**Talking plush rabbit with moving ears and a chest light**

**Who and why**
- We are a small start-up testing spoken companions. We need one rabbit in users' hands for supervised sessions before we plan a product.
- The user presses a button and speaks. The rabbit answers aloud, moves its ears and blinks a blue light in its chest.

**Volume and cost**
- One unit this year.
- Aim for materials and bought parts under 150 euros.

**Size and feel**
- Rabbit and ears stay within 520 mm wide and 450 mm high in every position, to fit the session camera's frame.
- No more than 750 g in all, without wall adapters.
- Soft wherever a hand strokes it.

**Performance**
- Each ear sweeps at least 50 degrees, in 1 s or less, on its own command.
- A user may hold a moving ear still without damaging it.
- Speech is understood at 1 m in a quiet room.
- The light is seen at 2 m in a lit room.

**Power and safety**
- Mains stays in bought plug-in adapters.
- 5 V for the computer; no more than 14 W in all, with both ears held.
- The session leader can stop both ears with one hand movement.

**Must work with**
- Our computer board: 65 x 56 mm, 2 x 20 pins at 2.54 mm pitch with 3.3 V signals, one USB-A socket, a 3.5 mm audio jack and a 5 V, 2.5 A adapter.

**Use and upkeep**
- Indoors and dry, seated on a rug.
- We rewire between sessions: a lead or board is changed within five minutes.
- A failed ear drive is changed within an hour, with hand tools.

**Maker**
- A general prototype workshop with machining, sheet metal, sewing, cutting and 3D printing. It buys electronics, textiles, mouldings and castings from trade suppliers.

## Design

**What a hand does to an ear**

The ears set the hard load cases. An ear of cloth with a stiffener should weigh about 19 g. Even with all of that 100 mm from its axis, it needs 0.019 x 9.81 x 0.1 = 0.019 N m when level. Holding an ear still is worse, because the drive then gives all it has. The ear must survive that, and so must the drive and its supply.

**Boards beside the rabbit**

The computer would fit in the belly, which is over 130 mm wide. But each change of wiring would then mean unpicking and closing a seam, and five minutes won't cover that. So computer, breadboard and amplifier lie on the floor beside the rabbit. The price is ten wires through the back seam. A cable tie round them is stitched to the back, so a tug goes into the cloth and not into the joints inside.

The boards join by jumper leads and plugs. The microphone takes the one USB socket, and the audio jack feeds a small amplifier. The talk button sits on the breadboard.

**A body that holds its works**

Loose fibre alone would let the ear drives turn in the head and the wires wander. A printed skeleton would hold them, but it is heavy. The core takes about 1.27 litres, and at a quarter of solid density PETG that is about 400 g. In firm foam of 0.15 g/cm3 it is 190 g. With foam I estimate 575 g for the whole product; the printed core would take it past 750 g.

So the torso has seven foam plies and the head six, most of them 25 mm thick, laser-cut and glued face to face. Only the head's rear two, glued as a pair, stay loose from the rest for service. Slots 18 mm wide leave a way for the wires. Loose fibre fills the face, the back of the head, the limbs and the tail. The limbs' roots stay empty so that they hang loosely.

**Moving the ears**

Cords from a motor in the torso would keep the head soft, but they would have to pass a neck that gives. One servo for each ear, in the head, is simpler and gives each ear its own command. A 13 g micro servo gives 0.18 N m at stall, and I rate it at 0.06. The level ear takes a third of that rating. The drag of the folding cloth must come out of the rest, and only a test will show how much it is.

Bolting the stiffener to the servo's horn is the obvious way. But a 4 N push fore or aft, 140 mm out, puts 0.56 N m across a spline 3 mm long. So each ear's spar turns on its own 7.6 mm pin, and its hub is trapped between a cover and printed sills. Across the 19 mm hub that push becomes about 30 N on plastic faces. The horn's tip sits in a pocket of the spar and only drives it round. That puts 0.18 / 0.0164 = 11 N sideways on the servo's bushes at stall, but a pull on the ear, or a push fore or aft, stays off them.

Software moves each ear 30 degrees either way, and hard stops stand 3 degrees beyond. At 120 degrees a second the full 60 degrees takes half a second.

**A spar that gives**

Beyond a 6 mm neck the spar is a PETG leaf, 8 mm deep and tapering from 2.4 to 1.6 mm. Stall torque is 1.3 N at its end. At the thick end, 109 mm in, that makes 1.3 x 109 / 7.7 = 18 MPa, and the end moves about 40 mm. The leaf softens a sudden grip without another part. It is printed lying on its back so that the plastic runs along it.

**One arch for both drives**

Two separate mounts in foam could each twist. One printed arch of 70 mm radius carries both servos with their axes 78 mm apart. It is glued to the brow ply and stitched to the crown, the side seam and the ears' roots. Each horn turns in a closed pod that opens only into its ear, so fibre can't reach it. A single cover shuts both pods and carries both pivot pins.

All screws of the ear drives face the back of the head. To change a servo, unpick that seam, pull out the filling and the two rear plies, take off the cover and lift the spar. Two screws and a plug then free the servo.

**Power when both ears are held**

A stalled servo is about 6 ohm, with 1.1 ohm in its fuse and 0.2 in the leads. At 6 V that is 0.8 A each, or about 10 W for two. It leaves 4 W of the 14 for computer and sound. On the computer's 2.5 A adapter the two would take most of the current, so the servos get their own 6 V, 2 A adapter.

Their current runs through a screw terminal strip and never through the breadboard. Each servo has a resettable fuse that holds 0.3 A and trips at 0.6 A. A rocker switch in the supply cord cuts both servos at once.

**Voice and light through cloth**

A 40 mm, 8 ohm speaker sits behind the belly under a perforated guard. A bare speaker in fibre would lose low notes as front and back cancel, so a closed cup gives it about 30 cm3 of its own air.

The blue LED's flange is a little over 20 mm behind the chest cloth, in a clear printed cone that spreads the glow. From a 3.3 V pin it gets (3.3 - 2.9) / (30 + 22 ohm), just under 8 mA.

**Skin and processes for one unit**

For a single rabbit any mould would outweigh the parts, so everything is cut, sewn, printed or bought. The 27 fur and plush panels are laser-cut flat with 6 mm of seam allowance, sewn inside out, turned and, except for the ears, filled. Right panels are the left patterns reversed. The eyes are satin-stitched appliques, so there are no hard buttons to pull off.

The housings, spars, lamp holder, speaker guard and cup are printed in PETG, each on a flat face. Pivot bores and most screw holes are drilled afterwards, since printed holes come out rough.

**Order of assembly**

1. Sew and fill limbs and tail; test the electronics on the bench.
2. Put servos, horns and spars on the arch, tie each spar's sleeve to its neck and put on the cover.
3. Sew the ears into the head's side seam, slide in the spars and stitch the arch in place.
4. Stitch speaker and lamp behind the torso's front, sew limbs, tail and head to the torso, glue up its core inside and lay the wires in their slots.
5. Fill the face round its two plies, glue in the brow and cheek plies, plug in the servos, add the rear plies and filling, and close the back seams.
6. Wire the terminal strip and plug in the boards.

**Check against the brief**

- Width, 520 mm: met. With both ears level the tips span about 465 mm.
- Height, 450 mm: met. The left ear's axis is 231 mm up; fully raised, its top reaches about 395 mm.
- Mass, 750 g: 575 g estimated, perhaps up to 680; to be weighed with the soft foam and the boards' tray.
- Softness: missed in places. The arch touches the crown's cloth, speaker guard and lamp holder lie behind belly and chest, the cable tie lies against the back, and a hand can feel the plastic spar in each ear. The core also feels firmer than fibre, and its stepped edges may show through the fur. Before release, soft open-cell foam must go between the cloth and the arch, guard, cable tie, lamp holder's rim and core, and round each spar outside its pod. Its thickness is to be found by hand; the parts under it must make room, except the spars, where the ears must grow thicker because a slimmer leaf would snap sooner. Speech must be tested through it.
- Ear sweep, 50 degrees: not shown. The hub turns 60, but the leaf bends under the cloth's drag, so the ear's own sweep is to be measured. If it falls short, the pod's mouth and the software's range must widen. Own command: met, with a signal wire for each servo. One second: to be tested against the drag of cloth and foam.
- Ear held still: 18 MPa in the leaf and a fuse on each servo; to be tested.
- Speech at 1 m and light at 2 m: to be tested.
- Seated on a rug, indoors and dry: whether the rabbit stays upright as its ears swing is to be tested. The bare boards need an insulating tray, which isn't in the model yet.
- Mains only in adapters: met. Computer on 5 V, with its header, USB socket and audio jack used as they are: met. Whether servos on 6 V read its 3.3 V pulses is to be tried on the bench.
- 14 W: about 10 W for the servos; the computer's share is to be measured.
- One-hand stop: met, by the cord switch. An unpowered ear may sink to its lower stop.
- Rewiring in five minutes: to be tested for boards and leads on the floor; missed for the ten wires inside the rabbit, which need a seam unpicked. A zip would spare the seam, but not the threading through the core. Question to the buyer: may these ten take up to an hour, like an ear drive? Whether an hour is enough is to be tried on the speaker's two, which are soldered on and sealed into its cup. A servo in an hour: to be tested.
- One unit under 150 euros: not costed; the parts list must be priced before release. Stock electronics, hobby servos and the absence of tooling serve it.

The weakest point is a hand that forces an ear past its stop. At 3 N on the leaf's end its root sees 43 MPa, close to what printed PETG can take. That stays open. A thicker leaf would stand more but give less when held, so the best thickness must be worked out before release. Question to the buyer: may a leaf break when an ear is forced? A snapped leaf has sharp ends, so each leaf wears a close sleeve, sewn from woven polyester ribbon 0.25 mm thick, tied to the neck and shut at the tip, to keep them off the cloth. Before release a spare leaf is to be broken in its sleeve to prove it. The model doesn't yet have the soft open-cell foam, the room for it, the thicker ears or the boards' tray.

Jumper leads pull out easily, which suits rewiring but not a careless foot, so the boards' tray must also clamp the leads. Nothing locates the servo sockets while they are glued, so their places must be marked on the brow ply, and several screws stand close to walls and need a slim driver. The sewing patterns are still to be proved in cloth.

design.py (build123d, millimetres) builds the pieces and their assembly, and ends with product, the parts list, where each made piece names the folder of its shop programs. Part 1 of 3:

FILE: design.py
"""BunnyBot: a talking plush rabbit with servo-driven ears and a blue beacon in its chest."""

import math
from bisect import bisect
from functools import cache
from itertools import accumulate, pairwise
from typing import NamedTuple

from build123d import *


# Left and right are the rabbit's own. Each stuffed part has its own frame, with X along it and Z up.
LEFT, RIGHT = 1, -1
SIDES = {LEFT: "Left", RIGHT: "Right"}
ON_BASE = (Align.CENTER, Align.CENTER, Align.MIN)
UNDER_TOP = (Align.CENTER, Align.CENTER, Align.MAX)


def posed(x, y, z, turn=0, dip=0, roll=0):
    return Pos(x, y, z) * Rot(Z=turn) * Rot(Y=dip) * Rot(X=roll)


def spot(frame, *point):
    return (frame * Pos(*point)).position


class Bend(NamedTuple):
    """How a soft limb gives as it lies: from start to end its sections turn about the start, more and more, up to these angles."""

    start: float
    end: float
    angles: tuple = (0, 0, 0)  # turn, dip, roll

    def at(self, x):
        share = eased((x - self.start) / (self.end - self.start))
        return posed(self.start, 0, 0, *(share * angle for angle in self.angles)) * Pos(-self.start, 0, 0)


class Pad(NamedTuple):
    """The shape that the filling gives a part, under its cloth."""

    rows: tuple  # x, y, z, half width, half height, lean of the section, % wider below than above; size 0 closes an end
    full: float = 2.2  # 2 is an ellipse, 4 nearly square
    step: float = 6  # between the sections of the loft
    around: int = 32  # points in a section
    tucks: tuple = ()  # path, half width, depth: where a thread or a pleat draws the cloth in; negative, it bulges
    flats: tuple = ()  # centre, normal, radius: where embroidery and its backing hold the cloth flat
    tip: float = 2.5  # radius of the flat at a round end
    bend: Bend = None
    extra: tuple = ()  # more sections, in steps from the tip, where tucks come close to it


# ================================================================ sizes of the plush

# Each panel is cut flat with its seam allowance, and drawn as the filling stretches it, from stitch line to stitch line.
# The patterns are symmetric: a right panel is its left one reversed, and a middle one is the same on both sides of its fold.
CLOTH = 1  # knitted fur and plush of 500 g/m2 with the pile laid flat; the pile is left out
ALLOWANCE = 6  # cloth beyond every stitch line, which is turned to the inside
THIN = 0.5  # the eyes' appliques and their backing

HEAD_LEAN = 15
HEAD_AT = posed(-14, 10, 190, -86.5, 0, HEAD_LEAN)
HEAD_SEAM = -15  # side seam, and middle plane of the ears
EYE_AT, EYE_FACING = (42.5, 20.5, 22), (0.93, 0.24, 0.27)
EYE_W, EYE_H, IRIS_D, PUPIL_D, PUPIL_RISE = 18, 20, 14, 12, 1.5  # the iris lies as far below the middle as the pupil above it
GLINT, GLINT_W = ((1, 3.5), (1, 6.5)), 2.5  # white stitches on the pupil
EYE_WHITE, EYE_WHITE_W = (-40, -20, 0, 15), 1.2  # and round the outside of the iris, in degrees
HEAD = Pad(
    rows=(
        (-64, 0, 0, 0, 0, 0, 14),  # depth of the head
        (-57, 0, 0, 35, 31, 0, 16),
        (-39, 0, 0, 63, 54, 0, 18),
        (-10, 0, 0, 76, 64, 0, 20),
        (16, 0, 0, 70, 60, 0, 20),
        (33, 0, -3, 57, 53, 0, 19),
        (41, 0, -11, 43, 42, 0, 9),
        (48, 0, -17, 36, 30, 0, -5),
        (61, 0, -18, 32, 25, 0, -10),
        (72, 0, -17, 22, 17, 0, -10),
        (77, 0, -16, 0, 0, 0, -10),
    ),
    step=4,
    around=56,
    tucks=((((-1, -45, -59), (-2, -62, -49)), 22, 8),),  # the head leans on its right shoulder, which dents it
    flats=tuple(((EYE_AT[0], s * EYE_AT[1], EYE_AT[2]), (EYE_FACING[0], s * EYE_FACING[1], EYE_FACING[2]), EYE_H / 2) for s in SIDES),
)
# Seams of the face from the front, left half: across and up.
NOSE_EDGE = ((15.5, 2), (14.5, -5), (9, -11.5), (0, -14))
MUZZLE_EDGE = (NOSE_EDGE[0], (21, 4), (27, 4), (33, -2), (36, -16), (31, -32), (18, -42), (0, -45))
GUSSET_EDGE = (NOSE_EDGE[0], (11, 12), (9, 23), (11, 45), (14, 80))
SMILE = ((0, -27), (6, -30), (13, -30), (19, -26), (22, -21.5))
DIMPLE = ((19, -20.5), (22.5, -20.5), (25, -23))
LIP_W, SMILE_W = 3, 1.6

TORSO_AT = posed(3, 0, 0, -88)
SIDE_SEAM, SEAT_SEAM, NECK_TOP = -10, 27, 157
TORSO = Pad(
    rows=(
        (0, 0, CLOTH, 40, 32, 90, 0),  # flat where it sits
        (0, 0, 2, 45, 36, 90, 0),
        (0, 0, 7, 57, 45, 90, 0),
        (1, 0, 20, 67, 53, 90, 0),
        (2, 0, 48, 69, 56, 90, 0),  # depth of the torso
        (-2, 0, 78, 64, 51, 90, 0),
        (-9, 0, 105, 55, 42, 90, 0),
        (-13, 0, 127, 49, 35, 90, 0),
        (-13, 0, 170, 49, 35, 90, 0),
    ),
    full=2.3,
    step=4.5,
    around=56,
    tucks=((((52, -26, 65), (52, 1, 72), (47, 27, 77)), 5, 1.2),),  # the crease across the belly
)
CHEST_EDGE = ((26, 85), (27, 55), (30, 37), (36, 19), (44, 0), (46, -15), (39, -28), (22, -34), (0, -37))  # left half, about its middle
CHEST_MIDDLE, CHEST_SAG = 90, 5  # the soft belly sags to the right
OUTLET_Z, OUTLET_D = 68, 6  # where the leads leave the back seam

TAIL_AT = TORSO_AT * posed(-52, 0, 34, 180)
TAIL = Pad(((-14, 0, 0, 17, 17, 0, 0), (5, 0, 0, 17, 17, 0, 0), (15, 0, 0, 20, 20, 0, 0), (25, 0, 0, 19, 19, 0, 0), (33, 0, 0, 11, 11, 0, 0), (36, 0, 0, 0, 0, 0, 0)), 2, 3, 16)

# The limbs are stuffed loosely, so each bends as it lies. Their straight roots are caught in the torso's seams.
ARM_SIZES = ((0, 23, 28), (25, 25, 32), (26, 26, 35), (25, 24, 32), (18, 15, 22), (6, 0, 0))  # from upper arm to paw: step along it, half width, half height
ARM_AT = {LEFT: posed(44, 13, 117, -10, 39), RIGHT: posed(-47, 4, 108, -170, 6, 25)}
ARM_SHOULDER = {  # rows as far as the upper arm; the head's weight gathers the right root
    LEFT: ((-48, 0, 0, *ARM_SIZES[0][1:], 0, 0),),
    RIGHT: ((-30, 0, 0, 22, 20, 0, 0), (12, 0, 0, 22, 20, 0, 0)),
}
ARM_START = {LEFT: (55, 0, 0), RIGHT: (31, 5, 2)}  # the upper arm's middle
ARM_DROOP = {LEFT: (0, 0, 5, 13, 18, 18), RIGHT: (21, 56, 75, 80, 80, 80)}  # how far each section has turned down
ARM_DRIFT = {LEFT: 0, RIGHT: 6}  # and the arm aside
ARM_ROOT, ARM_MITRE = {LEFT: -14, RIGHT: -20}, {LEFT: 25, RIGHT: 0}  # where the root ends inside the torso


def arm_pad(side):
    rows, middle, droops = list(ARM_SHOULDER[side]), Vector(ARM_START[side]), ARM_DROOP[side]
    for (step, wide, high), before, droop in zip(ARM_SIZES, (0, *droops), droops):
        middle += spot(Rot(Y=(before + droop) / 2) * Rot(Z=ARM_DRIFT[side]), step, 0, 0)
        rows.append((*middle, wide, high, -droop, 0))
    return Pad(tuple(rows), 2.25, 5)


ARM = {s: arm_pad(s) for s in SIDES}

# A leg as it is sewn: an even thigh, and a foot whose toes stand up. Across the foot, sizes count outward.
THIGH, FOOT_X, FOOT_Z = (33, 22), 137, 23  # half width and half height; the foot's middle
LEG_ROWS = (
    (-18, 0, 0, *THIGH, 0, 0),
    (56, 0, 0, *THIGH, 0, 0),
    (82, 0, 1, 32, 26, 0, 0),
    (120, 0, 17, 35, 37, 0, 8),
    (FOOT_X, 0, FOOT_Z, 39, 41, 0, 8),
    (148, 0, FOOT_Z, 30, 31, 0, 8),
    (155, 0, FOOT_Z, 0, 0, 0, 8),
)
SOLE_EDGE = ((-17, 30), (-27, 26), (-34, 15), (-35, 2), (-31, -11), (-20, -22), (-3, -26), (13, -20), (23, -8), (28, 6), (27, 19), (19, 28), (9, 31), (-4, 34))  # about the foot's middle
TOE_LINES = (((146, -17, 52), (151, -19, 41), (153, -17, 31), (154, -12, 21)), ((149, 9, 52), (152, 9, 43), (154, 8, 35), (155, 6, 27)))
TOE_FOLDS = (((122, -15, 52), (135, -16, 60), TOE_LINES[0][0]), ((124, 6, 57), (138, 7, 63), TOE_LINES[1][0]))  # where their threads go on over the toes
LEG_ROOT, TAIL_ROOT = -7, -8

LEG_AT = {LEFT: posed(38.5, -12, 27.5, -91.5, -1.5, 26), RIGHT: posed(-32, -29, 27.5, -106, 0.5, -22)}
ANKLE = (60, 132)  # the stretch of the leg that gives
ANKLE_ANGLES = {LEFT: (-6, 6, -33), RIGHT: (3, -23, -7)}
SOLE_WRINKLES = {LEFT: (), RIGHT: (((154, 6, 22), (152, 11, 3)), ((154, 6, 26), (152, 20, 15)), ((154, -12, 26), (148, -28, 26)), ((154, -12, 24), (152, -16, 11)))}


def on_leg(side, path):
    return tuple((x, side * y, z) for x, y, z in path)


def leg_pad(side, straight=False):
    folds = [*((path, 4.5, 1.8) for path in TOE_LINES), *((path, 6, 2.5) for path in TOE_FOLDS), *((path, 4.5, 1.5) for path in SOLE_WRINKLES[side] if not straight)]
    bend = Bend(*ANKLE) if straight else Bend(*ANKLE, ANKLE_ANGLES[side])
    return Pad(LEG_ROWS, step=3.5, around=80, tip=3.5, tucks=tuple((on_leg(side, path), wide, depth) for path, wide, depth in folds), bend=bend, extra=(0.3, 0.6, 1.5))


LEG = {s: leg_pad(s) for s in SIDES}

# The ears are empty. Their straight roots are caught in the head's side seam, and their cloth folds there as they swing.
EAR_PIVOT = (39, 32)  # across and up in the head
EAR_LIFT = {LEFT: -17, RIGHT: 0}  # as the ears stand, above the head's cross line
EAR_REST, EAR_SWING = 8, 30  # each servo's centre above that line, and its swing each way
EAR_HALF = 6.5  # half the room between back and lining
EAR_SIZES = (*((EAR_HALF, wide) for wide in (25, 25, 26, 26, 23, 24, 29, 31, 27)), (4, 16), (0, 0))  # from root to tip: half thickness, half width
EAR_LIE = {  # x, z and lean of each section: the cloth hangs loosely on its spar
    LEFT: ((-1, 4, 62), (8, 10, 62), (16, 14, 54), (28, 16, 41), (44, 16, 22), (64, 14, 7), (96, 9, 0), (129, 8, 0), (164, 9, 0), (186, 8, 0), (192, 8, 0)),
    RIGHT: ((-3, 5, 52), (4, 14, 52), (10, 20, 48), (21, 24, 38), (38, 23, 22), (64, 19, 7), (96, 15, 0), (129, 16, 0), (164, 23, 0), (186, 27, 0), (192, 28, 0)),
}
LINING_EDGE = {  # the fur rolls over the rim, more where the ear hangs slack
    LEFT: ((-15, 14), (-9, 25), (4, 31), (23, 33), (53, 33), (78, 36), (102, 42), (153, 41), (179, 27), (185, 9), (177, -2), (159, -5), (127, -7), (98, -7), (71, 1), (48, 7), (24, 5), (8, -2), (-8, 2)),
    RIGHT: ((-15, 18), (-11, 33), (-1, 45), (16, 45), (36, 39), (66, 35), (96, 35), (126, 38), (164, 43), (185, 32), (178, 14), (156, -3), (129, -12), (98, -9), (70, -2), (42, 9), (25, 9), (10, 0), (-7, 3)),
}
EAR_PLEATS = {  # paths on the lining, and their depths
    LEFT: ((((12, 25), (30, 24), (43, 19), (56, 11), (75, 3)), 4), (((83, 7), (115, 0), (153, 3)), 1)),
    RIGHT: ((((10, 32), (38, 26), (52, 24)), 3), (((52, 24), (52, 10)), 2.5), (((61, 26), (86, 19), (103, 25)), 3), (((68, 12), (98, 8), (132, 24)), 3), (((28, 21), (45, 15)), 2)),
}
EAR = {
    s: Pad(
        rows=tuple((x, 0, z, *size, lean, 0) for (x, z, lean), size in zip(EAR_LIE[s], EAR_SIZES)),
        full=4,
        step=3.5,
        around=72,
        tucks=tuple((tuple((x, -s * EAR_HALF, z) for x, z in path), 5.5, depth) for path, depth in EAR_PLEATS[s]),
        tip=5,
    )
    for s in SIDES
}


# Micro servo: lugs' underside on z = 0, output along z, lead at +x.
SERVO_L, SERVO_W, SERVO_UP, SERVO_DOWN, SERVO_AXIS = 22.8, 12.2, 6.8, 15.9, 6.1
SERVO_LUGS, SERVO_LUG_T, SERVO_HOLES, SERVO_HOLE_D = 32.3, 2.5, 27.8, 2
SERVO_MID = SERVO_AXIS - SERVO_L / 2
COLLAR_D, COLLAR_H, GEAR_COVER_D = 11.6, 4, 5.6
SPLINE_D, SPLINE_H, SPLINE_TEETH = 4.8, 3, 21
SPLINE_TOP = SERVO_UP + COLLAR_H + SPLINE_H
HORN_TOP, HORN_HUB_D, HORN_HUB_H = SPLINE_TOP + 1.2, 7.2, 3.7
HORN_REACH, HORN_W, HORN_TIP_R, HORN_T = 18, 5.3, 1.6, 1.5
HORN_HOLES = (8.6, 11.2, 13.7, 16.2)
SERVO_X, SERVO_SLOPE = HEAD_SEAM + 16.5, 60  # lugs' underside in the head, and how steeply the case stands
SERVO_LEAD = (SERVO_AXIS, 0, 4 - SERVO_DOWN)
FIT = 0.25  # play of a printed pocket, each side
LEAD_IN = 0.5

SERVO_PLUG, SERVO_PLUG_AT = (4, 10, 28), (7, 20)  # across and up: where a servo's lead meets its extension, under the bracket's arch

# Depths of bracket, spar and cover count backward from the lugs' underside. Angles rise from the outward line.
ARCH_R, ARCH_Z, ARCH_END, ARCH_WALL, ARCH_WEB = 70, -10, 12, 2, 8  # 4 under the cloth: radius, height of its centre, angle of its ends
POD_L, POD_W, POD_R, POD_WALL, POD_RIB = 37, 30, 5, 1.6, 3  # the closed room round each horn
BRACKET_T, SILL = 4.4, SERVO_UP + COLLAR_H + 0.2  # the floor, and the ribs and sills that the spars ride on
SERVO_PILOT = 1.6  # for 2 mm tapping screws
LEAD_GROOVE = (4.5, 0.5)  # width and depth in each window's end, for the servo's lead; the far end stands back as much, so that the case gives way to it
SADDLE_W, STITCH_D = 32, 2.5
STITCH_ANGLES, STITCH_DEPTHS = (15.5, 72, 84), (3, 19)  # holes for the stitches to the side seam, the ear's root and the crown
BOSS_ANGLES, BOSS_END = (22, 64), 3  # the cover's screws on each side of a mouth, and how far the full web runs past them
COVER_PILOT, COVER_PILOT_L, COVER_HOLE = 1.8, 9, 2.6  # for 2.2 mm tapping screws
PEG_AT, PEG_HOLE, PEG_L, PEG_BOSS_D = (27, 20), 3, 3, 7  # across and up
COVER_T, PIVOT_BORE, PIVOT_L, RUN = 2.4, 8, 5.5, 0.2  # RUN: play of a printed bearing, each side

SPAR_L, SPAR_RISE, SPAR_CRANK = 140, 16, 40
SLEEVE_T, SLEEVE_START = 0.25, 18  # the cloth round each leaf, and how far along the neck it begins, clear of the pod
SPAR_BACK = SERVO_X - HEAD_SEAM + EAR_HALF - SLEEVE_T - RUN  # its sleeve lies against the ear's back
SPAR_HUB_D, SPAR_HUB_H, SPAR_WALL, NECK_W, NECK_L = 19, SPAR_BACK - SILL - RUN, 1.8, 6, 16
LEAF_H, LEAF_ROOT, LEAF_TIP, LEAF_BLEND, LEAF_BEAD = 8, 2.4, 1.6, 12, 6
HORN_LAG, HORN_PLAY = EAR_REST + SERVO_SLOPE, 0.6  # at mid-swing the horn lies along the case; its hub touches nothing
OVERRUN = 3  # degrees from each end of the swing to the hard stop
COVER_FACE = SPAR_BACK + RUN

SPEAKER_D, SPEAKER_H, SPEAKER_RIM, SPEAKER_RIM_H, SPEAKER_TRAY, SPEAKER_FLOOR, SPEAKER_MAGNET = 40, 5.5, 2.6, 0.7, 3, 32.6, 17
SPEAKER_OPEN, SPEAKER_PAD, SPEAKER_SHEET = SPEAKER_D - 2 * SPEAKER_RIM, (SPEAKER_FLOOR + SPEAKER_MAGNET) / 4, 0.5
FOAM_T, FOAM_SQUEEZED = 3, 2.1
CUP_D, CUP_FLANGE, CUP_WALL, CUP_SCREWS, CUP_BOSS_D = 45, 3, 2, 49, 6
CUP_DEPTH, CUP_L, CUP_OUTLET = 27, 44, 3  # 30 cm3 behind the cone
GUARD_T, GRILLE_T, GRILLE_HOLE, GRILLE_PITCH, GUARD_TABS, GUARD_TAB_T = 8, 2.4, 2.8, 4.2, 51, 4
GUARD_PILOT = 1.8  # for 2.2 mm tapping screws
SPEAKER_SEAT = GUARD_T - FOAM_SQUEEZED - SPEAKER_SHEET - SPEAKER_RIM_H  # below the guard's face
GUARD_AT = TORSO_AT * posed(46.8, 0, 72, 0, 69)  # its face, behind the belly; z looks out

LAMP_BACK, LAMP_CONE_D, LAMP_HUB_D, LAMP_HUB_H, LAMP_WALL = 20, 22, 9, 5, 1.6  # the LED's flange behind the cloth, and its holder
LAMP_BORE, LAMP_TAB_T = 5.2, 2.4  # for a 5 mm LED
LAMP_AT = TORSO_AT * posed(22, -1, 120, 0, 70)
BUNDLE_D, TIE_W, TIE_T, TIE_HEAD = 5, 2.5, 1, (3.6, 5, 4.7)  # the tie is drawn tight round ten wires
TIE_X = -50.9  # and lies against the back


# Torso and head each hold a core of foam plies, glued face to face. It carries the head, seats the works and leaves a way for the leads.
# The skin is drawn tight over the plies' edges and spans the steps between them. Face, back of the head, limbs and tail are filled with loose fibre.
PLY, END_PLY, SEAT_PLY, LEAD_SLOT = 25, 12, 6, 18
BRACKET_FACE = SERVO_X + BRACKET_T
ARM_FILL, LEG_FILL = 10, 22  # the limbs' roots stay empty up to here, so that they hang loosely


class Relief(NamedTuple):
    """A slot from a ply's edge: the middle of its bottom, the way it opens, its width and the radius of its corners."""

    at: tuple
    toward: float
    wide: float
    corner: float = 5


class Ply(NamedTuple):
    middle: tuple
    half: tuple
    reliefs: tuple = ()
    pear: float = 0  # % wider below than above
    thick: float = PLY


def lead_slot(at, toward):
    return Relief(at, toward, LEAD_SLOT, LEAD_SLOT / 2 - 1)


HIP_RELIEFS = (Relief((4, 42), -3, 84), Relief((20, -34), -18, 84))
CUP_RELIEF = Relief((-4, 0), 0, 42, 20)
TORSO_CORE = {  # from the seat up; forward and to the left
    "Seat ply": Ply((0, 0), (32, 40), HIP_RELIEFS, thick=SEAT_PLY),
    "Hip ply": Ply((0.5, 0), (44, 56.5), HIP_RELIEFS),
    "Belly ply": Ply((1.5, 0), (55, 67.5), (*HIP_RELIEFS, CUP_RELIEF, lead_slot((-30, 0), 0), Relief((-43.5, 0), 180, 38))),
    "Waist ply": Ply((-3, 0), (49.5, 62.5), (CUP_RELIEF, Relief((28, 0), 0, 58), lead_slot((-17, 0), 180), Relief((-6, 38), 90, 46, 20))),
    "Chest ply": Ply((-9.5, 0), (41, 54), (Relief((16, 0), 0, 100), lead_slot((-5, -3), 180), Relief((-4, 20), 80, 70), Relief((-2, -26), -83, 64))),
    "Shoulder ply": Ply((-13, 0), (35, 49), (Relief((18, 0), 0, 100), lead_slot((-26, -1), 0), Relief((-13, 25), 78, 80), Relief((-8, -28), -83, 80))),  # its slot grips the lamp holder
    "Neck ply": Ply((-13, 0), (35, 49), (lead_slot((-10, -5), 180), Relief((-14, 28), 78, 80))),
}
NECK_RELIEF = Relief(tuple(spot(Rot(Z=-HEAD_LEAN), 17, NECK_TOP - HEAD_AT.position.Z))[:2], -90 - HEAD_LEAN, 104, 2)
POD_RELIEFS = tuple(Relief((s * 60, 3), 90, 80, 12) for s in SIDES)
HEAD_CORE = {  # from the back; to the left and up
    "Poll ply": Ply((0, 0), (36, 31), (), 16, END_PLY),
    "Nape ply": Ply((0, 0), (56.5, 49.5), (NECK_RELIEF, *POD_RELIEFS, lead_slot((0, 4), -90)), 20),
    "Cheek ply": Ply((0, 0), (71, 62), (NECK_RELIEF, Relief((0, 3), 90, 160), Relief((0, -8), 90, 30), Relief((-59, -34), -138, 60)), 25),
    "Brow ply": Ply((0, -4), (58.5, 52), (NECK_RELIEF, Relief((0, 36), 90, 100), *(Relief((s * 55, 13), 90, 50) for s in SIDES)), 10),
    "Snout ply": Ply((0, -17), (32, 24), (NECK_RELIEF,)),
    "Nose ply": Ply((0, -17), (25, 19), (), -10, END_PLY),
}
PLIES = TORSO_CORE | HEAD_CORE
CORE_BACK, CORE_FRONT = BRACKET_FACE - 2 * PLY, BRACKET_FACE + PLY  # the brow ply lies on the bracket's face

# ================================================================ sizes of the boards

PITCH, PIN, PIN_L, HOUSING, HOUSING_L, WIRE = 2.54, 0.64, 6, 2.5, 14, 1.3  # 2.54 mm headers and jumper leads
STANDOFF = 2  # solder pins under a board

PI_AT = posed(-226, 42, STANDOFF, -93)
PI_L, PI_W, PI_T, PI_HOLES = 65, 56, 1.4, (58, 49)
PI_HEADER, PI_POWER_X, PI_VIDEO_X, PI_AUDIO_X, PI_USB_Y = (32.5, 52.5), 10.6, 32, 53.5, 31.5
POWER_PLUG_AT = PI_AT * posed(PI_POWER_X, -1.5, PI_T + 1.4, -90)  # X runs out along the lead
AUDIO_PLUG_AT = PI_AT * posed(PI_AUDIO_X, -2.5, PI_T + 3, -90)
USB_PLUG_AT = PI_AT * posed(PI_L + 2.5, PI_USB_Y, PI_T + 3.6)
USB_A, MICRO_B, JACK = (12, 4.5, 12), (6.85, 1.8, 5), (3.5, 13)  # shells of USB-A, USB micro-B and the 3.5 mm jack
USB_GRIP, MICRO_GRIP, JACK_GRIP = (16, 8, 28), (10.6, 7, 22), (7, 22)

BREADBOARD_AT = posed(-125, -45, 0, 20)
BB_W, BB_L, BB_H, BB_ROWS, BB_HOLE = 55, 83, 9, 30, 1.1
BB_COLUMNS = {"-": -9.5, "+": -8.5, **{c: k - 5.5 for k, c in enumerate("abcde")}, **{c: k + 1.5 for k, c in enumerate("fghij")}, "=": 8.5, "#": 9.5}  # in pitches; signs are rails
CLIP_W, CLIP_H, CLIP_TOP = 1.6, 5, 1.5  # the spring clips, and the plastic over them
BB_PLUGS = ("e2", "a2", "d6", "a4", "b4", "-3", "b22", "c22", "-21", "-29", "a28")
BB_PARTS = {"resistor": ("-5", "c6"), "button": ("d26", "d28")}

AMP_AT = posed(-119, -137, STANDOFF, -98.5)
AMP_L, AMP_W, AMP_T = 41, 13, 1.6
AMP_TRIMMER, AMP_CHIP, AMP_TERMINAL, TERMINAL_PITCH = (8.5, -2.6), (21, -2), 37, 5

MICROPHONE_AT = posed(-206, -80, 5, -97)
MICROPHONE_D, MICROPHONE_L = 10, 28
COUPLINGS_AT = (posed(-240, -98, 0, 20), posed(-86, -84, 0, 25), posed(-292, 10, 0, -95))  # audio, audio and lamp
SUPPLY_PLUG_AT, SERVO_SOCKET_AT = posed(-325, 62, USB_GRIP[1] / 2, -20), posed(-42, 96, 5, 180)
SERVO_SOCKET_D, SERVO_SOCKET_L, SUPPLY_CORE = 10, 32, 2.5

STRIP_AT = posed(-112, 38, 0, 10)  # the servos' terminal strip lies behind the right arm; leads enter at +y, parts at -y
STRIP_POLES, STRIP_PITCH = ("left", "plus", "right", "ground"), 8
STRIP_W, STRIP_H, STRIP_BASE, STRIP_CAGE, STRIP_BORE = 16.5, 13, 1.2, 4.4, 2.8
STRIP_SCREW, STRIP_SCREW_L, STRIP_HEAD, STRIP_SCREWS = 2.5, 6.7, 4, 8.4
STRIP_FLOOR = STRIP_BASE + (STRIP_CAGE - STRIP_BORE) / 2  # where the screws press the wires down
FUSE_D, FUSE_T, FUSE_LEGS, FUSE_OUT = 7.4, 3, 6.6, 11
CAPACITOR_D, CAPACITOR_L, CAPACITOR_OUT = 6.3, 11, 16
LEG_D, LEG_SLEEVE = 0.6, 1

STOP_AT = posed(-96, 88, 0, -165)  # the switch in the servos' supply cord lies behind the right arm
STOP_L = 60  # length along the cord
STOP_W = 23  # width at the middle
STOP_H = 18  # shell height
STOP_END_W = 12  # width at the ends
STOP_END_H = 11  # height at the ends
STOP_ROCKER_L = 16  # rocker length
STOP_ROCKER_W = 9  # rocker width
STOP_TILT = 8  # rocker tilt each way
STOP_CORD_W = 6.4  # cord entry, across
STOP_CORD_H = 3.4  # cord entry, high
STOP_ENTRY = 9  # depth of the entry to the cord clamp


def ear_at(side):
    return HEAD_AT * posed(HEAD_SEAM, side * EAR_PIVOT[0], EAR_PIVOT[1], side * 90, -EAR_LIFT[side])


def servo_in_head(side, slope=180 - SERVO_SLOPE):
    """A servo's frame in the head: z points back, x so many degrees above the outward line."""
    slope = math.radians(slope)
    return Location(Plane((SERVO_X, side * EAR_PIVOT[0], EAR_PIVOT[1]), (0, side * math.cos(slope), math.sin(slope)), (-1, 0, 0)))


def horn_at(side):
    return HEAD_AT * servo_in_head(side, EAR_LIFT[side] - HORN_LAG)


def spar_at(side):
    return HEAD_AT * servo_in_head(side, EAR_LIFT[side]) * Pos(0, 0, SPAR_BACK) * Rot(X=180)


def at_depth(depth):
    """A plane across the head, so far behind the servos' lugs. It looks forward."""
    return Plane.YZ.offset(SERVO_X - depth)


def on_arch(radius, angle, side):
    return side * radius * math.cos(math.radians(angle)), ARCH_Z + radius * math.sin(math.radians(angle))


def on_both_sides(across, up):
    return [(side * across, up) for side in SIDES]


def cover_screws():
    return [on_arch(ARCH_R - ARCH_WEB / 2, angle, side) for side in SIDES for angle in BOSS_ANGLES]


def plug_in_head(side):
    return Pos(BRACKET_FACE - SERVO_PLUG[0] / 2, side * SERVO_PLUG_AT[0], SERVO_PLUG_AT[1])


def ply_at(name):
    """The face that a ply has in common with the one before it."""
    core, foot = (TORSO_CORE, TORSO_AT * Pos(0, 0, CLOTH)) if name in TORSO_CORE else (HEAD_CORE, HEAD_AT * Plane.YZ.offset(CORE_BACK - END_PLY).location)
    return foot * Pos(0, 0, sum(ply.thick for ply in list(core.values())[: list(core).index(name)]))


def pole_x(*poles):
    """Along the terminal strip: a pole, or midway between two."""
    return (sum(map(STRIP_POLES.index, poles)) / len(poles) - (len(STRIP_POLES) - 1) / 2) * STRIP_PITCH


def eye_in_head(side):
    facing = Vector(EYE_FACING[0], side * EYE_FACING[1], EYE_FACING[2])
    return Location(Plane((EYE_AT[0], side * EYE_AT[1], EYE_AT[2]), Vector(0, 0, 1).cross(facing), facing))


def hole_in_breadboard(name):
    return Vector(BB_COLUMNS[name[0]] * PITCH, (int(name[1:]) - (BB_ROWS + 1) / 2) * PITCH, BB_H)


def clip_under(name):
    """The middle hole of the clip that joins a hole to the rest of its row, or of its rail."""
    return f"{name[0]}{BB_ROWS // 2 + 1}" if name[0] == "-" else ("c" if name[0] < "f" else "h") + name[1:]


def pin_on_computer(number):
    """The foot of a header pin, on top of the header's body."""
    return Vector(PI_HEADER[0] + ((number - 1) // 2 - 9.5) * PITCH, PI_HEADER[1] + (0.5 - number % 2) * PITCH, PI_T + HOUSING)


def pin_on_amplifier(number):
    return Vector(0, (number - 2.5) * PITCH, AMP_T + HOUSING / 2)


# ================================================================ stuffed shapes


def even_rows(pad):
    """Rows at even steps on a smooth curve through the pad's rows. Equal rows at an end give a straight root."""
    rows, last = pad.rows, len(pad.rows) - 1
    gaps = [math.hypot(math.dist(a[:3], b[:3]), math.dist(a[3:5], b[3:5]) / math.sqrt(2)) for a, b in zip(rows, rows[1:])]
    rates = [[(v - u) / h for u, v in zip(a, b)] for a, b, h in zip(rows, rows[1:], gaps)]
    slopes = [[0] * 7 for _ in rows]
    for _ in range(12):
        for i in range(1, last):
            g, h = gaps[i - 1], gaps[i]
            slopes[i] = [(h * (3 * p - m) + g * (3 * q - n)) / (2 * (g + h)) for p, q, m, n in zip(rates[i - 1], rates[i], slopes[i - 1], slopes[i + 1])]
        for end, near, rate in ((0, 1, rates[0]), (last, last - 1, rates[-1])):
            if rows[end][3]:
                slopes[end] = slopes[near] = rate
            else:
                slopes[end] = [(3 * r - m) / 2 * (k in (3, 4)) for k, (r, m) in enumerate(zip(rate, slopes[near]))]
    run = [0, *accumulate(gaps)]
    first, final = (0 if rows[0][3] else pad.tip), run[-1] - (0 if rows[-1][3] else pad.tip)
    count, out = round((final - first) / pad.step), []
    for i in sorted((*range(count + 1), *(count - back for back in pad.extra))):
        s = first + (final - first) * i / count
        k = min(bisect(run, s), last) - 1
        t, h = (s - run[k]) / gaps[k], gaps[k]
        out.append([(1 - t) ** 2 * ((1 + 2 * t) * a + t * h * p) + t * t * ((3 - 2 * t) * b + (t - 1) * h * q) for a, b, p, q in zip(rows[k], rows[k + 1], slopes[k], slopes[k + 1])])
    return out


def ring(pad, row):
    """The points of one section. They start between the seams."""
    x, y, z, wide, high, lean, pear = row
    points = []
    for k in range(pad.around):
        angle = math.tau * k / pad.around - 0.7
        c, s = math.cos(angle), math.sin(angle)
        swell = (abs(c) ** pad.full + abs(s) ** pad.full) ** (-1 / pad.full)
        across, up = wide * c * swell * (1 - pear / 100 * s * swell), high * s * swell
        points.append(Vector(x - up * math.sin(math.radians(lean)), y + across, z + up * math.cos(math.radians(lean))))
    return points


def normals(rings):
    pairs = [(rings[max(i - 1, 0)], rings[min(i + 1, len(rings) - 1)]) for i in range(len(rings))]
    return [[(r[(k + 1) % len(r)] - r[k - 1]).cross(b[k] - a[k]).normalized() for k in range(len(r))] for r, (a, b) in zip(rings, pairs)]


def off_path(point, path):
    """How far a point lies from a line through the points of path."""
    gaps = []
    for a, b in zip(path, path[1:]):
        t = sum((p - u) * (v - u) for p, u, v in zip(point, a, b)) / math.dist(a, b) ** 2
        gaps.append(math.dist(point, [u + (v - u) * min(max(t, 0), 1) for u, v in zip(a, b)]))
    return min(gaps)


def eased(t):
    t = min(max(t, 0), 1)
    return t * t * (3 - 2 * t)


def dressed(pad, point, normal):
    """A point of the pad, moved by its tucks and flats. Tucks run out short of the tip."""
    place = tuple(point)
    pull = sum((depth * math.exp(-((off_path(place, path) / wide) ** 2))) ** 3 for path, wide, depth in pad.tucks)
    point -= normal * math.copysign(abs(pull) ** (1 / 3), pull) * eased((math.dist(place, pad.rows[-1][:3]) - pad.tip - pad.step) / 10)
    for centre, facing, radius in pad.flats:
        facing = Vector(facing).normalized()
        point -= facing * (point - centre).dot(facing) * eased(2 - math.dist(place, centre) / radius)
    return point


@cache
def sections(pad, out):
    """The points of all sections, so far outside the pad."""
    rows = even_rows(pad)
    plain = [ring(pad, row) for row in rows]
    rings = [[dressed(pad, p, n) for p, n in zip(*pair)] for pair in zip(plain, normals(plain))]
    if pad.bend:
        frames = [Plane(pad.bend.at(row[0])) for row in rows]
        rings = [[frame.from_local_coords(p) for p in points] for frame, points in zip(frames, rings)]
    rings = [[p + n * out for p, n in zip(*pair)] for pair in zip(rings, normals(rings))]
    for end in (0, -1):  # flat ends
        middle = sum(rings[end], Vector()) / pad.around
        axis = sum(((a - middle).cross(b - middle) for a, b in zip(rings[end], rings[end][1:])), Vector()).normalized()
        rings[end] = [p - axis * (p - middle).dot(axis) for p in rings[end]]
    return rings


def closed(points):
    """A smooth loop through the points, in four edges. Their paces differ, so that a loft joins its sections corner to corner."""
    count, loop = len(points), points * 2
    way = lambda k: (points[(k + 1) % count] * 8 - points[k - 1] * 8 - points[(k + 2) % count] + points[k - 2]) / 12
    quarter, edges = count // 4, []
    for k, pace in zip(range(0, count, quarter), (1, 2, 1, 2)):
        ways = [way(k) / pace, way((k + quarter) % count) / pace]
        edges.append(Edge.make_spline(loop[k : k + quarter + 1], ways, parameters=[pace * t for t in range(quarter + 1)], scale=False))
    return Wire(edges)


@cache
def stuffed(pad, out=0):
    """The pad as one solid, lofted through its sections."""
    return Solid.make_loft([closed(points) for points in sections(pad, out)])


@cache
def cloth(pad):
    """A layer of cloth all over the pad."""
    with BuildPart() as layer:
        add(stuffed(pad, CLOTH))
        add(stuffed(pad), mode=Mode.SUBTRACT)
    return layer.part


# ================================================================ cloth panels


class Die(NamedTuple):
    """An outline that is cut through the cloth, from a plane to a depth."""

    plane: Plane
    outline: Sketch
    depth: float

    def seen_from(self, home, own):
        return self._replace(plane=Plane(home.inverse() * own * self.plane.location))


class Pattern(NamedTuple):
    """What a panel keeps of a pad's cloth: what lies in front of the straight seams, inside the edge, and outside the notches."""

    pad: Pad
    seams: tuple = ()
    edge: Die = None
    notches: tuple = ()


def panel(*sizes, **more):
    """A shaped panel of cloth. It keeps its pattern, from which its flat is worked out."""
    pattern = Pattern(*sizes, **more)
    with BuildPart() as piece:
        add(cloth(pattern.pad))
        for seam in pattern.seams:
            split(bisect_by=seam)
        for die in filter(None, (pattern.edge, *pattern.notches)):
            with BuildSketch(die.plane):
                add(die.outline)
            extrude(amount=die.depth, mode=Mode.INTERSECT if die is pattern.edge else Mode.SUBTRACT)
    shape = piece.part
    shape.pattern = pattern
    return shape


def seam(x=0, y=0, z=0, facing=(1, 0, 0)):
    return Plane((x, y, z), z_dir=facing)


def both_halves(half):
    """The points of a left half that ends on the centre line, and on through the right half."""
    return [*half, *((-y, z) for y, z in half[-2::-1])]


def flipped(points):
    return [(-y, z) for y, z in points]


def face_die(outline):
    return Die(Plane.YZ.offset(HEAD_SEAM - 5), outline, 110)


@cache
def nose_die():
    with BuildSketch() as nose:
        with BuildLine():
            edge = Spline(*both_halves(NOSE_EDGE))
            ThreePointArc(edge @ 1, (0, NOSE_EDGE[0][1] + 1), edge @ 0)
        make_face()
    return face_die(nose.sketch)


@cache
def face_inset_die(muzzle=True, gusset=True):
    """The muzzle, the gusset that runs from the nose to the crown, or the two with the nose between them."""
    with BuildSketch() as inset:
        with BuildLine():
            if muzzle:
                Spline(*both_halves(MUZZLE_EDGE))
            if gusset:
                Line(Spline(*GUSSET_EDGE) @ 1, Spline(*flipped(GUSSET_EDGE)) @ 1)
            if muzzle != gusset:
                add(nose_die().outline.edges().sort_by(SortBy.LENGTH)[-muzzle])
        make_face()
    return face_die(inset.sketch)


@cache
def root_section(pad, slant=0):
    """The outside of a straight root, across and up. Its rows may stand at a slant to it."""
    x, y, z, wide, high, *_ = pad.rows[0] if pad.rows[0][3] else pad.rows[-1]
    points = ring(pad, (0, 0, 0, wide, high * math.cos(math.radians(slant)), 0, 0))
    outward = normals([points, [p + Vector(1, 0, 0) for p in points]])[0]
    with BuildSketch() as section:
        make_face(closed([Vector(p.Y + n.Y * CLOTH, p.Z + n.Z * CLOTH) for p, n in zip(points, outward)]).edges())
    return section.sketch


def root_die(pad, start, end):
    return Die(Plane.YZ.offset(start), root_section(pad), end - start)


def neck_die(home):
    x, _, z, *_ = TORSO.rows[-2]
    return Die(Plane((x, 0, z - 12), (0, 1, 0), (0, 0, 1)), root_section(TORSO), NECK_TOP - z + 12).seen_from(home, TORSO_AT)


def arm_die(side, home):
    return root_die(ARM[side], ARM_ROOT[side] - 10, 90).seen_from(home, ARM_AT[side])


def ear_die(side):
    """The place in the head's side seam that an ear's root fills."""
    (x, z, lean), (next_x, next_z, _) = EAR_LIE[side][:2]
    rise = math.degrees(math.atan2(next_z - z, next_x - x))
    return Die(Plane(posed(x, 0, z, 0, -rise) * Plane.YZ.location).offset(-10), root_section(EAR[side], lean - rise), 45).seen_from(HEAD_AT, ear_at(side))


def leg_die(side):
    return root_die(LEG[side], LEG_ROOT, 60).seen_from(TORSO_AT, LEG_AT[side])


def tail_die():
    return root_die(TAIL, TAIL_ROOT, 15).seen_from(TORSO_AT, TAIL_AT)


@cache
def outlet_die():
    with BuildSketch() as outlet:
        Circle(OUTLET_D / 2)
    return Die(seam(SIDE_SEAM - 25, 0, OUTLET_Z, (-1, 0, 0)), outlet.sketch, 30)


@cache
def chest_die():
    with BuildSketch() as chest:
        with BuildLine():
            edge = Spline(*both_halves(CHEST_EDGE))
            Line(edge @ 1, edge @ 0)
        make_face()
    return Die(Plane(Pos(0, 0, CHEST_MIDDLE) * Rot(X=CHEST_SAG) * Plane.YZ.location), chest.sketch, 70)


def rounded_outline(points):
    with BuildSketch() as outline:
        with BuildLine(mode=Mode.PRIVATE):
            loop = Spline(*points, periodic=True)
        make_face(closed([loop @ (k / 48) for k in range(48)]).edges())
    return outline.sketch


@cache
def sole_die(side, straight=False):
    foot = leg_pad(side, straight).bend.at(FOOT_X) * Pos(FOOT_X, 0, FOOT_Z)
    return Die(Plane(foot * Plane.YZ.location).offset(-2), rounded_outline(SOLE_EDGE if side == LEFT else flipped(SOLE_EDGE)), 25)


@cache
def lining_die(side):
    return Die(Plane.XZ.offset(0 if side == LEFT else -15), rounded_outline(LINING_EDGE[side]), 15)


@cache
def ear_root_die(side):
    """The ear's root ends on the bracket's arch."""
    with BuildSketch() as arch:
        with Locations((0, ARCH_Z)):
            Circle(ARCH_R)
        Rectangle(2 * ARCH_R, 2 * ARCH_R, align=(Align.MIN if side == LEFT else Align.MAX, Align.MIN), mode=Mode.INTERSECT)
    return Die(Plane.YZ.offset(HEAD_SEAM - 15), arch.sketch, 30).seen_from(ear_at(side), HEAD_AT)


def arm_root(side):
    mitre = math.radians(ARM_MITRE[side])
    return seam(ARM_ROOT[side], facing=(math.cos(mitre), 0, math.sin(mitre)))


def half(side):
    return seam(facing=(0, side, 0))


def head_panel(side, front):
    notches = (ear_die(side), neck_die(HEAD_AT))
    return panel(HEAD, (seam(HEAD_SEAM, facing=(front, 0, 0)), half(side)), notches=(face_inset_die(), *notches) if front > 0 else notches)


def make_cheek(side):
    return head_panel(side, 1)


def make_head_back(side):
    return head_panel(side, -1)


def make_gusset():
    return panel(HEAD, (seam(HEAD_SEAM),), face_inset_die(muzzle=False))


def make_muzzle():
    return panel(HEAD, edge=face_inset_die(gusset=False))


def make_nose():
    return panel(HEAD, edge=nose_die())


def torso_seams(front):
    return seam(SIDE_SEAM, facing=(front, 0, 0)), seam(z=SEAT_SEAM, facing=(0, 0, 1)), seam(z=NECK_TOP, facing=(0, 0, -1))


def make_torso_front():
    return panel(TORSO, torso_seams(1), notches=(chest_die(), *(arm_die(s, TORSO_AT) for s in SIDES), *(leg_die(s) for s in SIDES)))


def make_chest_panel():
    return panel(TORSO, torso_seams(1)[2:], chest_die())


def make_torso_back(side):
    return panel(TORSO, (*torso_seams(-1), half(side)), notches=(arm_die(side, TORSO_AT), tail_die(), outlet_die()))


def make_seat():
    return panel(TORSO, (seam(z=SEAT_SEAM, facing=(0, 0, -1)),), notches=(*(leg_die(s) for s in SIDES), tail_die()))


def make_tail():
    return panel(TAIL, (seam(TAIL_ROOT),))


def make_arm_front(side):
    return panel(ARM[side], (half(-side), arm_root(side)))


def make_arm_back(side):
    return panel(ARM[side], (half(side), arm_root(side)))


def leg_seam(side, facing, straight=False):
    """It runs up the middle of the foot."""
    return seam(facing=spot(Rot(X=leg_pad(side, straight).bend.angles[2]), 0, facing, 0))


def leg_panel(side, facing, straight):
    return panel(leg_pad(side, straight), (leg_seam(side, facing, straight), seam(LEG_ROOT)), notches=(sole_die(side, straight),))


def make_leg_outside(side, straight=False):
    return leg_panel(side, side, straight)


def make_leg_inside(side, straight=False):
    return leg_panel(side, -side, straight)


def make_sole(side, straight=False):
    return panel(leg_pad(side, straight), edge=sole_die(side, straight))


def make_ear_back(side):
    return panel(EAR[side], notches=(ear_root_die(side), lining_die(side)))


def make_ear_lining(side):
    return panel(EAR[side], edge=lining_die(side), notches=(ear_root_die(side),))


def make_eye():
    with BuildPart() as eye:
        with BuildSketch():
            Ellipse(EYE_W / 2, EYE_H / 2)
        extrude(amount=THIN)
    return eye.part


def make_iris():
    with BuildPart() as iris:
        Cylinder(IRIS_D / 2, THIN, align=ON_BASE)
    return iris.part


def make_pupil():
    with BuildPart() as pupil:
        Cylinder(PUPIL_D / 2, THIN, align=ON_BASE)
    return pupil.part


def make_eye_backing():
    with BuildPart() as backing:
        Cylinder(EYE_W / 2, THIN, align=ON_BASE)
    return backing.part


# ================================================================ ear drive


def servo_outline(side, long, wide, corner=0):
    """A rectangle about a servo's case, across and up in the head."""
    with BuildSketch() as outline:
        with Locations(Pos(side * EAR_PIVOT[0], EAR_PIVOT[1]) * Rot(Z=90 + side * (90 - SERVO_SLOPE)) * Pos(SERVO_MID, 0)):
            RectangleRounded(long, wide, corner) if corner else Rectangle(long, wide)
    return outline.sketch


@cache
def pod_outline(inset=0, rim=0):
    """Both pods, so far inside their walls and the arch's rim."""
    with BuildSketch() as pods:
        add([servo_outline(side, POD_L - 2 * inset, POD_W - 2 * inset, POD_R - inset) for side in SIDES])
        with Locations((0, ARCH_Z)):
            Circle(ARCH_R - rim, mode=Mode.INTERSECT)
    return pods.sketch


def arch_band(wide, start):
    """The rim of the arch, from an angle on one side to the same on the other."""
    with BuildSketch() as band:
        with Locations((0, ARCH_Z)):
            Circle(ARCH_R)
            Circle(ARCH_R - wide, mode=Mode.SUBTRACT)
        Polygon((0, ARCH_Z), on_arch(2 * ARCH_R, start, LEFT), (0, 3 * ARCH_R), on_arch(2 * ARCH_R, start, RIGHT), align=None, mode=Mode.INTERSECT)
    return band.sketch


@cache
def housing_outline():
    """The pods, joined over the crown by a web."""
    with BuildSketch() as outline:
        add([pod_outline(), arch_band(ARCH_WEB, BOSS_ANGLES[0] - BOSS_END)])
        with Locations(*on_both_sides(*PEG_AT)):
            Circle(PEG_BOSS_D / 2)
    return outline.sketch


def mouth_outline(side):
    """What a spar's neck sweeps, from one hard stop to the other."""
    with BuildSketch() as mouth:
        for end in (-1, 1):
            lift = EAR_REST + SPAR_CRANK + end * (EAR_SWING + OVERRUN)
            with Locations(Pos(side * EAR_PIVOT[0], EAR_PIVOT[1]) * Rot(Z=90 - side * (90 - lift))):
                Rectangle(2 * NECK_L, NECK_W, align=(Align.MIN, Align.CENTER))
        make_hull()
    return mouth.sketch


def stitch_holes():
    """Frames on the arch's rim, with z outward."""
    rims = [Vector(0, *on_arch(ARCH_R, angle, side)) for side in SIDES for angle in STITCH_ANGLES]
    return [Plane(rim + Vector(SERVO_X - depth, 0, 0), z_dir=rim - Vector(0, 0, ARCH_Z)) for rim in rims for depth in STITCH_DEPTHS]

def make_bracket():
    """An arch that is glued to the head's core and stitched to the crown and both ears' roots. Each servo goes in from behind, into a pod that keeps the fibre off its horn.
    A pod opens only into its ear, and the ends of that mouth are the spar's hard stops"""
    with BuildPart() as bracket:
        with BuildSketch(at_depth(COVER_FACE)):  # the saddle under the crown
            with Locations((0, ARCH_Z)):
                Rectangle(SADDLE_W, 2 * ARCH_R, align=(Align.CENTER, Align.MIN))
                Circle(ARCH_R - ARCH_WALL / 2, mode=Mode.SUBTRACT)
        extrude(amount=COVER_FACE + BRACKET_T)
        add(stuffed(HEAD), mode=Mode.INTERSECT)
        with BuildSketch(at_depth(0)):
            add([housing_outline(), arch_band(ARCH_WALL, ARCH_END)])
        extrude(amount=BRACKET_T)
        with BuildSketch(at_depth(0)):  # walls and bosses
            add(housing_outline())
            add([pod_outline(POD_WALL, ARCH_WALL), arch_band(ARCH_WEB + 1, BOSS_ANGLES[1] + BOSS_END)], mode=Mode.SUBTRACT)
            add(arch_band(ARCH_WALL, ARCH_END))
            with Locations(*on_both_sides(*PEG_AT)):
                Circle(PEG_BOSS_D / 2)
        extrude(amount=-COVER_FACE)
        for side in SIDES:
            with BuildSketch(at_depth(0)):  # a rib on each side of the case
                add(servo_outline(side, SERVO_L, SERVO_W + 2 * (FIT + POD_RIB)))
            extrude(amount=-SILL)
            with BuildSketch(at_depth(SILL)):
                add(mouth_outline(side))
            extrude(amount=-COVER_FACE, mode=Mode.SUBTRACT)
            with BuildSketch(Plane(servo_in_head(side) * Pos(SERVO_MID, 0, SILL))):
                with Locations((-LEAD_GROOVE[1] / 2, 0)):
                    Rectangle(SERVO_L + 2 * FIT + LEAD_GROOVE[1], SERVO_W + 2 * FIT)
                with Locations((SERVO_L / 2 + FIT, 0)):
                    Rectangle(2 * LEAD_GROOVE[1], LEAD_GROOVE[0])
                with GridLocations(SERVO_HOLES, 0, 2, 1):
                    Circle(SERVO_PILOT / 2)
            extrude(amount=-SILL - BRACKET_T, mode=Mode.SUBTRACT)
            for long, depth in ((SERVO_L + 2 * LEAD_IN, SILL), (SERVO_L, 0)):  # lead-ins between the ribs and at the window's grooved end
                with BuildSketch(at_depth(depth)):
                    add(servo_outline(side, long + 2 * (FIT + LEAD_IN), SERVO_W + 2 * (FIT + LEAD_IN * bool(depth))))
                extrude(amount=LEAD_IN, taper=45, mode=Mode.SUBTRACT)
        with Locations(Plane(at_depth(COVER_FACE).location * Rot(Y=180))):
            with Locations(*cover_screws()):
                Hole(COVER_PILOT / 2, COVER_PILOT_L)
            with Locations(*on_both_sides(*PEG_AT)):
                CounterSinkHole(PEG_HOLE / 2, PEG_HOLE / 2 + LEAD_IN, PEG_L + 1, 90)
        with Locations(*stitch_holes()):
            Cylinder(STITCH_D / 2, 2 * (ARCH_WALL + STITCH_D), mode=Mode.SUBTRACT)
    return bracket.part


def make_cover():
    """It shuts both pods from behind, located by two pegs. Its pins are the spars' pivots, in line with the servos' outputs"""
    with BuildPart() as cover:
        with BuildSketch(at_depth(COVER_FACE)):
            add(housing_outline())
            with Locations(*cover_screws()):
                Circle(COVER_HOLE / 2, mode=Mode.SUBTRACT)
        extrude(amount=-COVER_T)
        for place, bore, long in ((EAR_PIVOT, PIVOT_BORE, PIVOT_L), (PEG_AT, PEG_HOLE, PEG_L)):
            with BuildSketch(at_depth(COVER_FACE)):
                with Locations(*on_both_sides(*place)):
                    Circle(bore / 2 - RUN)
            extrude(amount=long)
            chamfer(cover.edges(Select.LAST).group_by(Axis.X)[-1], LEAD_IN)
    return cover.part


def horn_outline():
    with BuildSketch() as outline:
        Circle(HORN_HUB_D / 2)
        with Locations(((HORN_REACH - HORN_TIP_R) / 2, 0)):
            Trapezoid(HORN_W, HORN_REACH - HORN_TIP_R, 86, rotation=-90)
        with Locations((HORN_REACH - HORN_TIP_R, 0)):
            Circle(HORN_TIP_R)
    return outline.sketch


def tapered(long, root, tip):
    """Two circles of these diameters, so far apart along x, and the tangents between them."""
    turn = math.asin((root - tip) / (2 * long))
    edge = [(x + d / 2 * math.sin(turn), d / 2 * math.cos(turn)) for x, d in ((0, root), (long, tip))]
    with BuildSketch() as outline:
        with BuildLine():
            upper, lower = Line(*edge), Line(*[(x, -y) for x, y in edge])
            ThreePointArc(upper @ 0, (-root / 2, 0), lower @ 0)
            ThreePointArc(upper @ 1, (long + tip / 2, 0), lower @ 1)
        make_face()
    return outline.sketch


def leaf_outline(side, out=0):
    """A spar's neck and leaf, so far outside them."""
    knee = Pos(SPAR_RISE / math.tan(math.radians(SPAR_CRANK)), side * SPAR_RISE)
    leaf_l, more = SPAR_L - knee.position.X - LEAF_BEAD / 2, 2 * out
    with BuildSketch() as outline:
        add(Rot(Z=side * SPAR_CRANK) * tapered(knee.position.length, NECK_W + more, NECK_W + more))
        add(knee * tapered(LEAF_BLEND, NECK_W + more, LEAF_ROOT + more))
        add(knee * Pos(LEAF_BLEND, 0) * tapered(leaf_l - LEAF_BLEND, LEAF_ROOT + more, LEAF_TIP + more))
        with Locations(knee * Pos(leaf_l, 0)):
            Circle(LEAF_BEAD / 2 + out)  # a blunt end
    return outline.sketch


def make_spar(side):
    """Back on z = 0, the leaf along x. 
    The leaf is the servo saver: the stall torque bends its tip 40 mm, at 18 MPa; pushed fore or aft by 4 N it twists aside, with 30 N on the sills"""
    neck, horn = Rot(Z=side * SPAR_CRANK), Rot(Z=-side * HORN_LAG)
    horn_l, horn_tip = HORN_REACH - HORN_TIP_R, 2 * (HORN_TIP_R + FIT)
    with BuildPart() as spar:
        with BuildSketch():
            add(horn * tapered(horn_l, SPAR_HUB_D, horn_tip + 2 * SPAR_WALL))
            with Locations(neck):
                Rectangle(NECK_L, NECK_W, align=(Align.MIN, Align.CENTER))
        extrude(amount=SPAR_HUB_H)
        with BuildSketch():
            add(leaf_outline(side))
        extrude(amount=LEAF_H)
        with BuildSketch(Plane.XY.offset(SPAR_HUB_H)):
            add(horn * tapered(horn_l, HORN_HUB_D + 2 * HORN_PLAY, horn_tip))
        extrude(amount=SPAR_BACK - HORN_TOP - FIT - SPAR_HUB_H, mode=Mode.SUBTRACT)
        chamfer(spar.faces().sort_by(Axis.Z)[-1].inner_wires().edges(), LEAD_IN)
        with Locations(Rot(X=180)):
            CounterSinkHole(PIVOT_BORE / 2, PIVOT_BORE / 2 + LEAD_IN, SPAR_HUB_H, 90)
    return spar.part


def make_sleeve(side):
    """In its spar's frame. Close round the leaf and shut at the tip, it keeps the ends of a snapped leaf off the ear's cloth"""
    with BuildPart() as sleeve:
        with BuildSketch(Plane.XY.offset(-SLEEVE_T)):
            add(leaf_outline(side, SLEEVE_T))
        extrude(amount=LEAF_H + 2 * SLEEVE_T)
        with BuildSketch():
            add(leaf_outline(side))
        extrude(amount=LEAF_H, mode=Mode.SUBTRACT)
        with Locations(Rot(Z=side * SPAR_CRANK) * Pos(SLEEVE_START, 0)):  # open at the neck
            Box(2 * SLEEVE_START, 2 * NECK_W, 3 * LEAF_H, align=(Align.MAX, Align.CENTER, Align.CENTER), mode=Mode.SUBTRACT)
    return sleeve.part


def make_servo_plug():
    """A servo's three-way plug in the keyed socket of its extension."""
    with BuildPart() as plug:
        Box(*SERVO_PLUG)
        with Locations((0, 0, SERVO_PLUG[2] / 2)):
            Box(*SERVO_PLUG[:2], HOUSING_L / 2, align=UNDER_TOP, mode=Mode.SUBTRACT)
            Box(HOUSING, 3 * PITCH, HOUSING_L / 2, align=UNDER_TOP)
    return plug.part


def make_servo_case():
    with BuildPart() as case:
        with Locations((SERVO_MID, 0, -SERVO_DOWN)):
            Box(SERVO_L, SERVO_W, SERVO_UP + SERVO_DOWN, align=ON_BASE)
        fillet(case.edges().filter_by(Axis.Z), 0.6)
        with BuildSketch():
            with Locations((SERVO_MID, 0)):
                RectangleRounded(SERVO_LUGS, SERVO_W, 1)
                with GridLocations(SERVO_HOLES, 0, 2, 1):
                    Circle(SERVO_HOLE_D / 2, mode=Mode.SUBTRACT)
        extrude(amount=SERVO_LUG_T)
        with BuildSketch(Plane.XY.offset(SERVO_UP)):
            Circle(COLLAR_D / 2)
            with Locations((-COLLAR_D / 2 - 0.8, 0)):
                Circle(GEAR_COVER_D / 2)
        extrude(amount=COLLAR_H)
        with Locations((0, 0, SERVO_UP + COLLAR_H)):
            Hole(SPLINE_D / 2 + 0.05, 2)
        with Locations(SERVO_LEAD):
            Box(2, 3 * WIRE + 0.6, WIRE + 0.6, mode=Mode.SUBTRACT)
    return case.part


def spline_outline():
    with BuildSketch() as teeth:
        Circle(SPLINE_D / 2)
        with PolarLocations(SPLINE_D / 2, SPLINE_TEETH):
            Rectangle(0.48, 0.3, mode=Mode.SUBTRACT)
    return teeth.sketch


def make_servo_output():
    with BuildPart() as output:
        with Locations((0, 0, SERVO_UP + COLLAR_H - 2)):
            Cylinder(SPLINE_D / 2, 2.4, align=ON_BASE)
        with BuildSketch(Plane.XY.offset(SPLINE_TOP)):
            add(spline_outline())
        extrude(amount=-SPLINE_H)
        with Locations((0, 0, SPLINE_TOP)):
            Hole(1, 4)
    return output.part


def make_servo_horn():
    with BuildPart() as horn:
        with BuildSketch(Plane.XY.offset(HORN_TOP)):
            add(horn_outline())
        extrude(amount=-HORN_T)
        with Locations((0, 0, HORN_TOP)):
            Cylinder(HORN_HUB_D / 2, HORN_HUB_H, align=UNDER_TOP)
            Hole(1.1)
        with Locations(*[(x, 0, HORN_TOP) for x in HORN_HOLES]):
            Hole(0.5)
        with BuildSketch(Plane.XY.offset(SPLINE_TOP)):
            add(spline_outline())
        extrude(amount=-SPLINE_H, mode=Mode.SUBTRACT)
    return horn.part


def make_screw(d, length, pointed=True):
    """Pan head on z = 0, shank down."""
    with BuildPart() as screw:
        Cylinder(0.95 * d, 0.8 * d, align=ON_BASE)
        fillet(screw.edges().sort_by(Axis.Z)[-1], 0.35 * d)
        Cylinder(d / 2, length, align=UNDER_TOP)
        chamfer(screw.edges().sort_by(Axis.Z)[0], (0.38 if pointed else 0.12) * d)
        with Locations((0, 0, 0.8 * d), Location((0, 0, 0.8 * d), 90)):
            Box(d, 0.25 * d, 0.45 * d, align=UNDER_TOP, mode=Mode.SUBTRACT)
    return screw.part


# ================================================================ voice and beacon


def flange_outline(hole):
    with BuildSketch() as outline:
        Circle(CUP_D / 2)
        with PolarLocations(CUP_SCREWS / 2, 3, 90):
            Circle(CUP_BOSS_D / 2)
            Circle(hole / 2, mode=Mode.SUBTRACT)
    return outline.sketch


def make_speaker_guard():
    """Face on z = 0. It keeps the cloth off the cone, and its tabs are stitched to the belly"""
    with BuildPart() as guard:
        extrude(flange_outline(GUARD_PILOT), amount=GUARD_T, dir=(0, 0, -1))
        with BuildSketch():
            with PolarLocations(GUARD_TABS / 2, 2):
                SlotOverall(12, 8)
                Circle(STITCH_D / 2, mode=Mode.SUBTRACT)
        extrude(amount=-GUARD_TAB_T)
        for d, level in ((SPEAKER_OPEN, GRILLE_T), (SPEAKER_D + 2 * FIT, SPEAKER_SEAT)):
            with Locations((0, 0, -level)):
                Cylinder(d / 2, GUARD_T, align=UNDER_TOP, mode=Mode.SUBTRACT)
        chamfer(guard.faces().sort_by(Axis.Z)[0].inner_wires().sort_by(SortBy.LENGTH)[-1].edges(), LEAD_IN)
        with BuildSketch():  # a honeycomb, a third open
            with Locations(*[p for p in HexLocations(GRILLE_PITCH / 2, 9, 9).local_locations if p.position.length < (SPEAKER_OPEN - GRILLE_PITCH) / 2]):
                RegularPolygon(GRILLE_HOLE / 2, 6, major_radius=False)
        extrude(amount=-GRILLE_T, mode=Mode.SUBTRACT)
    return guard.part


def make_foam_ring():
    """Closed-cell foam at its free thickness. The cup squeezes it by 30%, so that it seals the speaker's rim and presses it on its seat"""
    with BuildPart() as foam:
        Cylinder(SPEAKER_D / 2, FOAM_T, align=ON_BASE)
        Hole(SPEAKER_OPEN / 2)
    return foam.part


def make_speaker_cup():
    """Rim on z = 0. It closes the room behind the speaker, and hot glue seals the leads in its tip"""
    bore, outlet = SPEAKER_OPEN / 2, CUP_OUTLET / 2
    slope = bore - outlet  # the roof stands at 45 degrees
    with BuildPart() as cup:
        with BuildSketch(Plane.XZ):
            Polygon((bore, 0), (bore + CUP_WALL, 0), (bore + CUP_WALL, slope - CUP_L), (outlet + CUP_WALL, -CUP_L), (outlet, -CUP_L), (outlet, -CUP_DEPTH - slope), (bore, -CUP_DEPTH), align=None)
        revolve(axis=Axis.Z)
        with BuildSketch():
            add(flange_outline(2.6))
            Circle(bore, mode=Mode.SUBTRACT)
        extrude(amount=-CUP_FLANGE)
    return cup.part
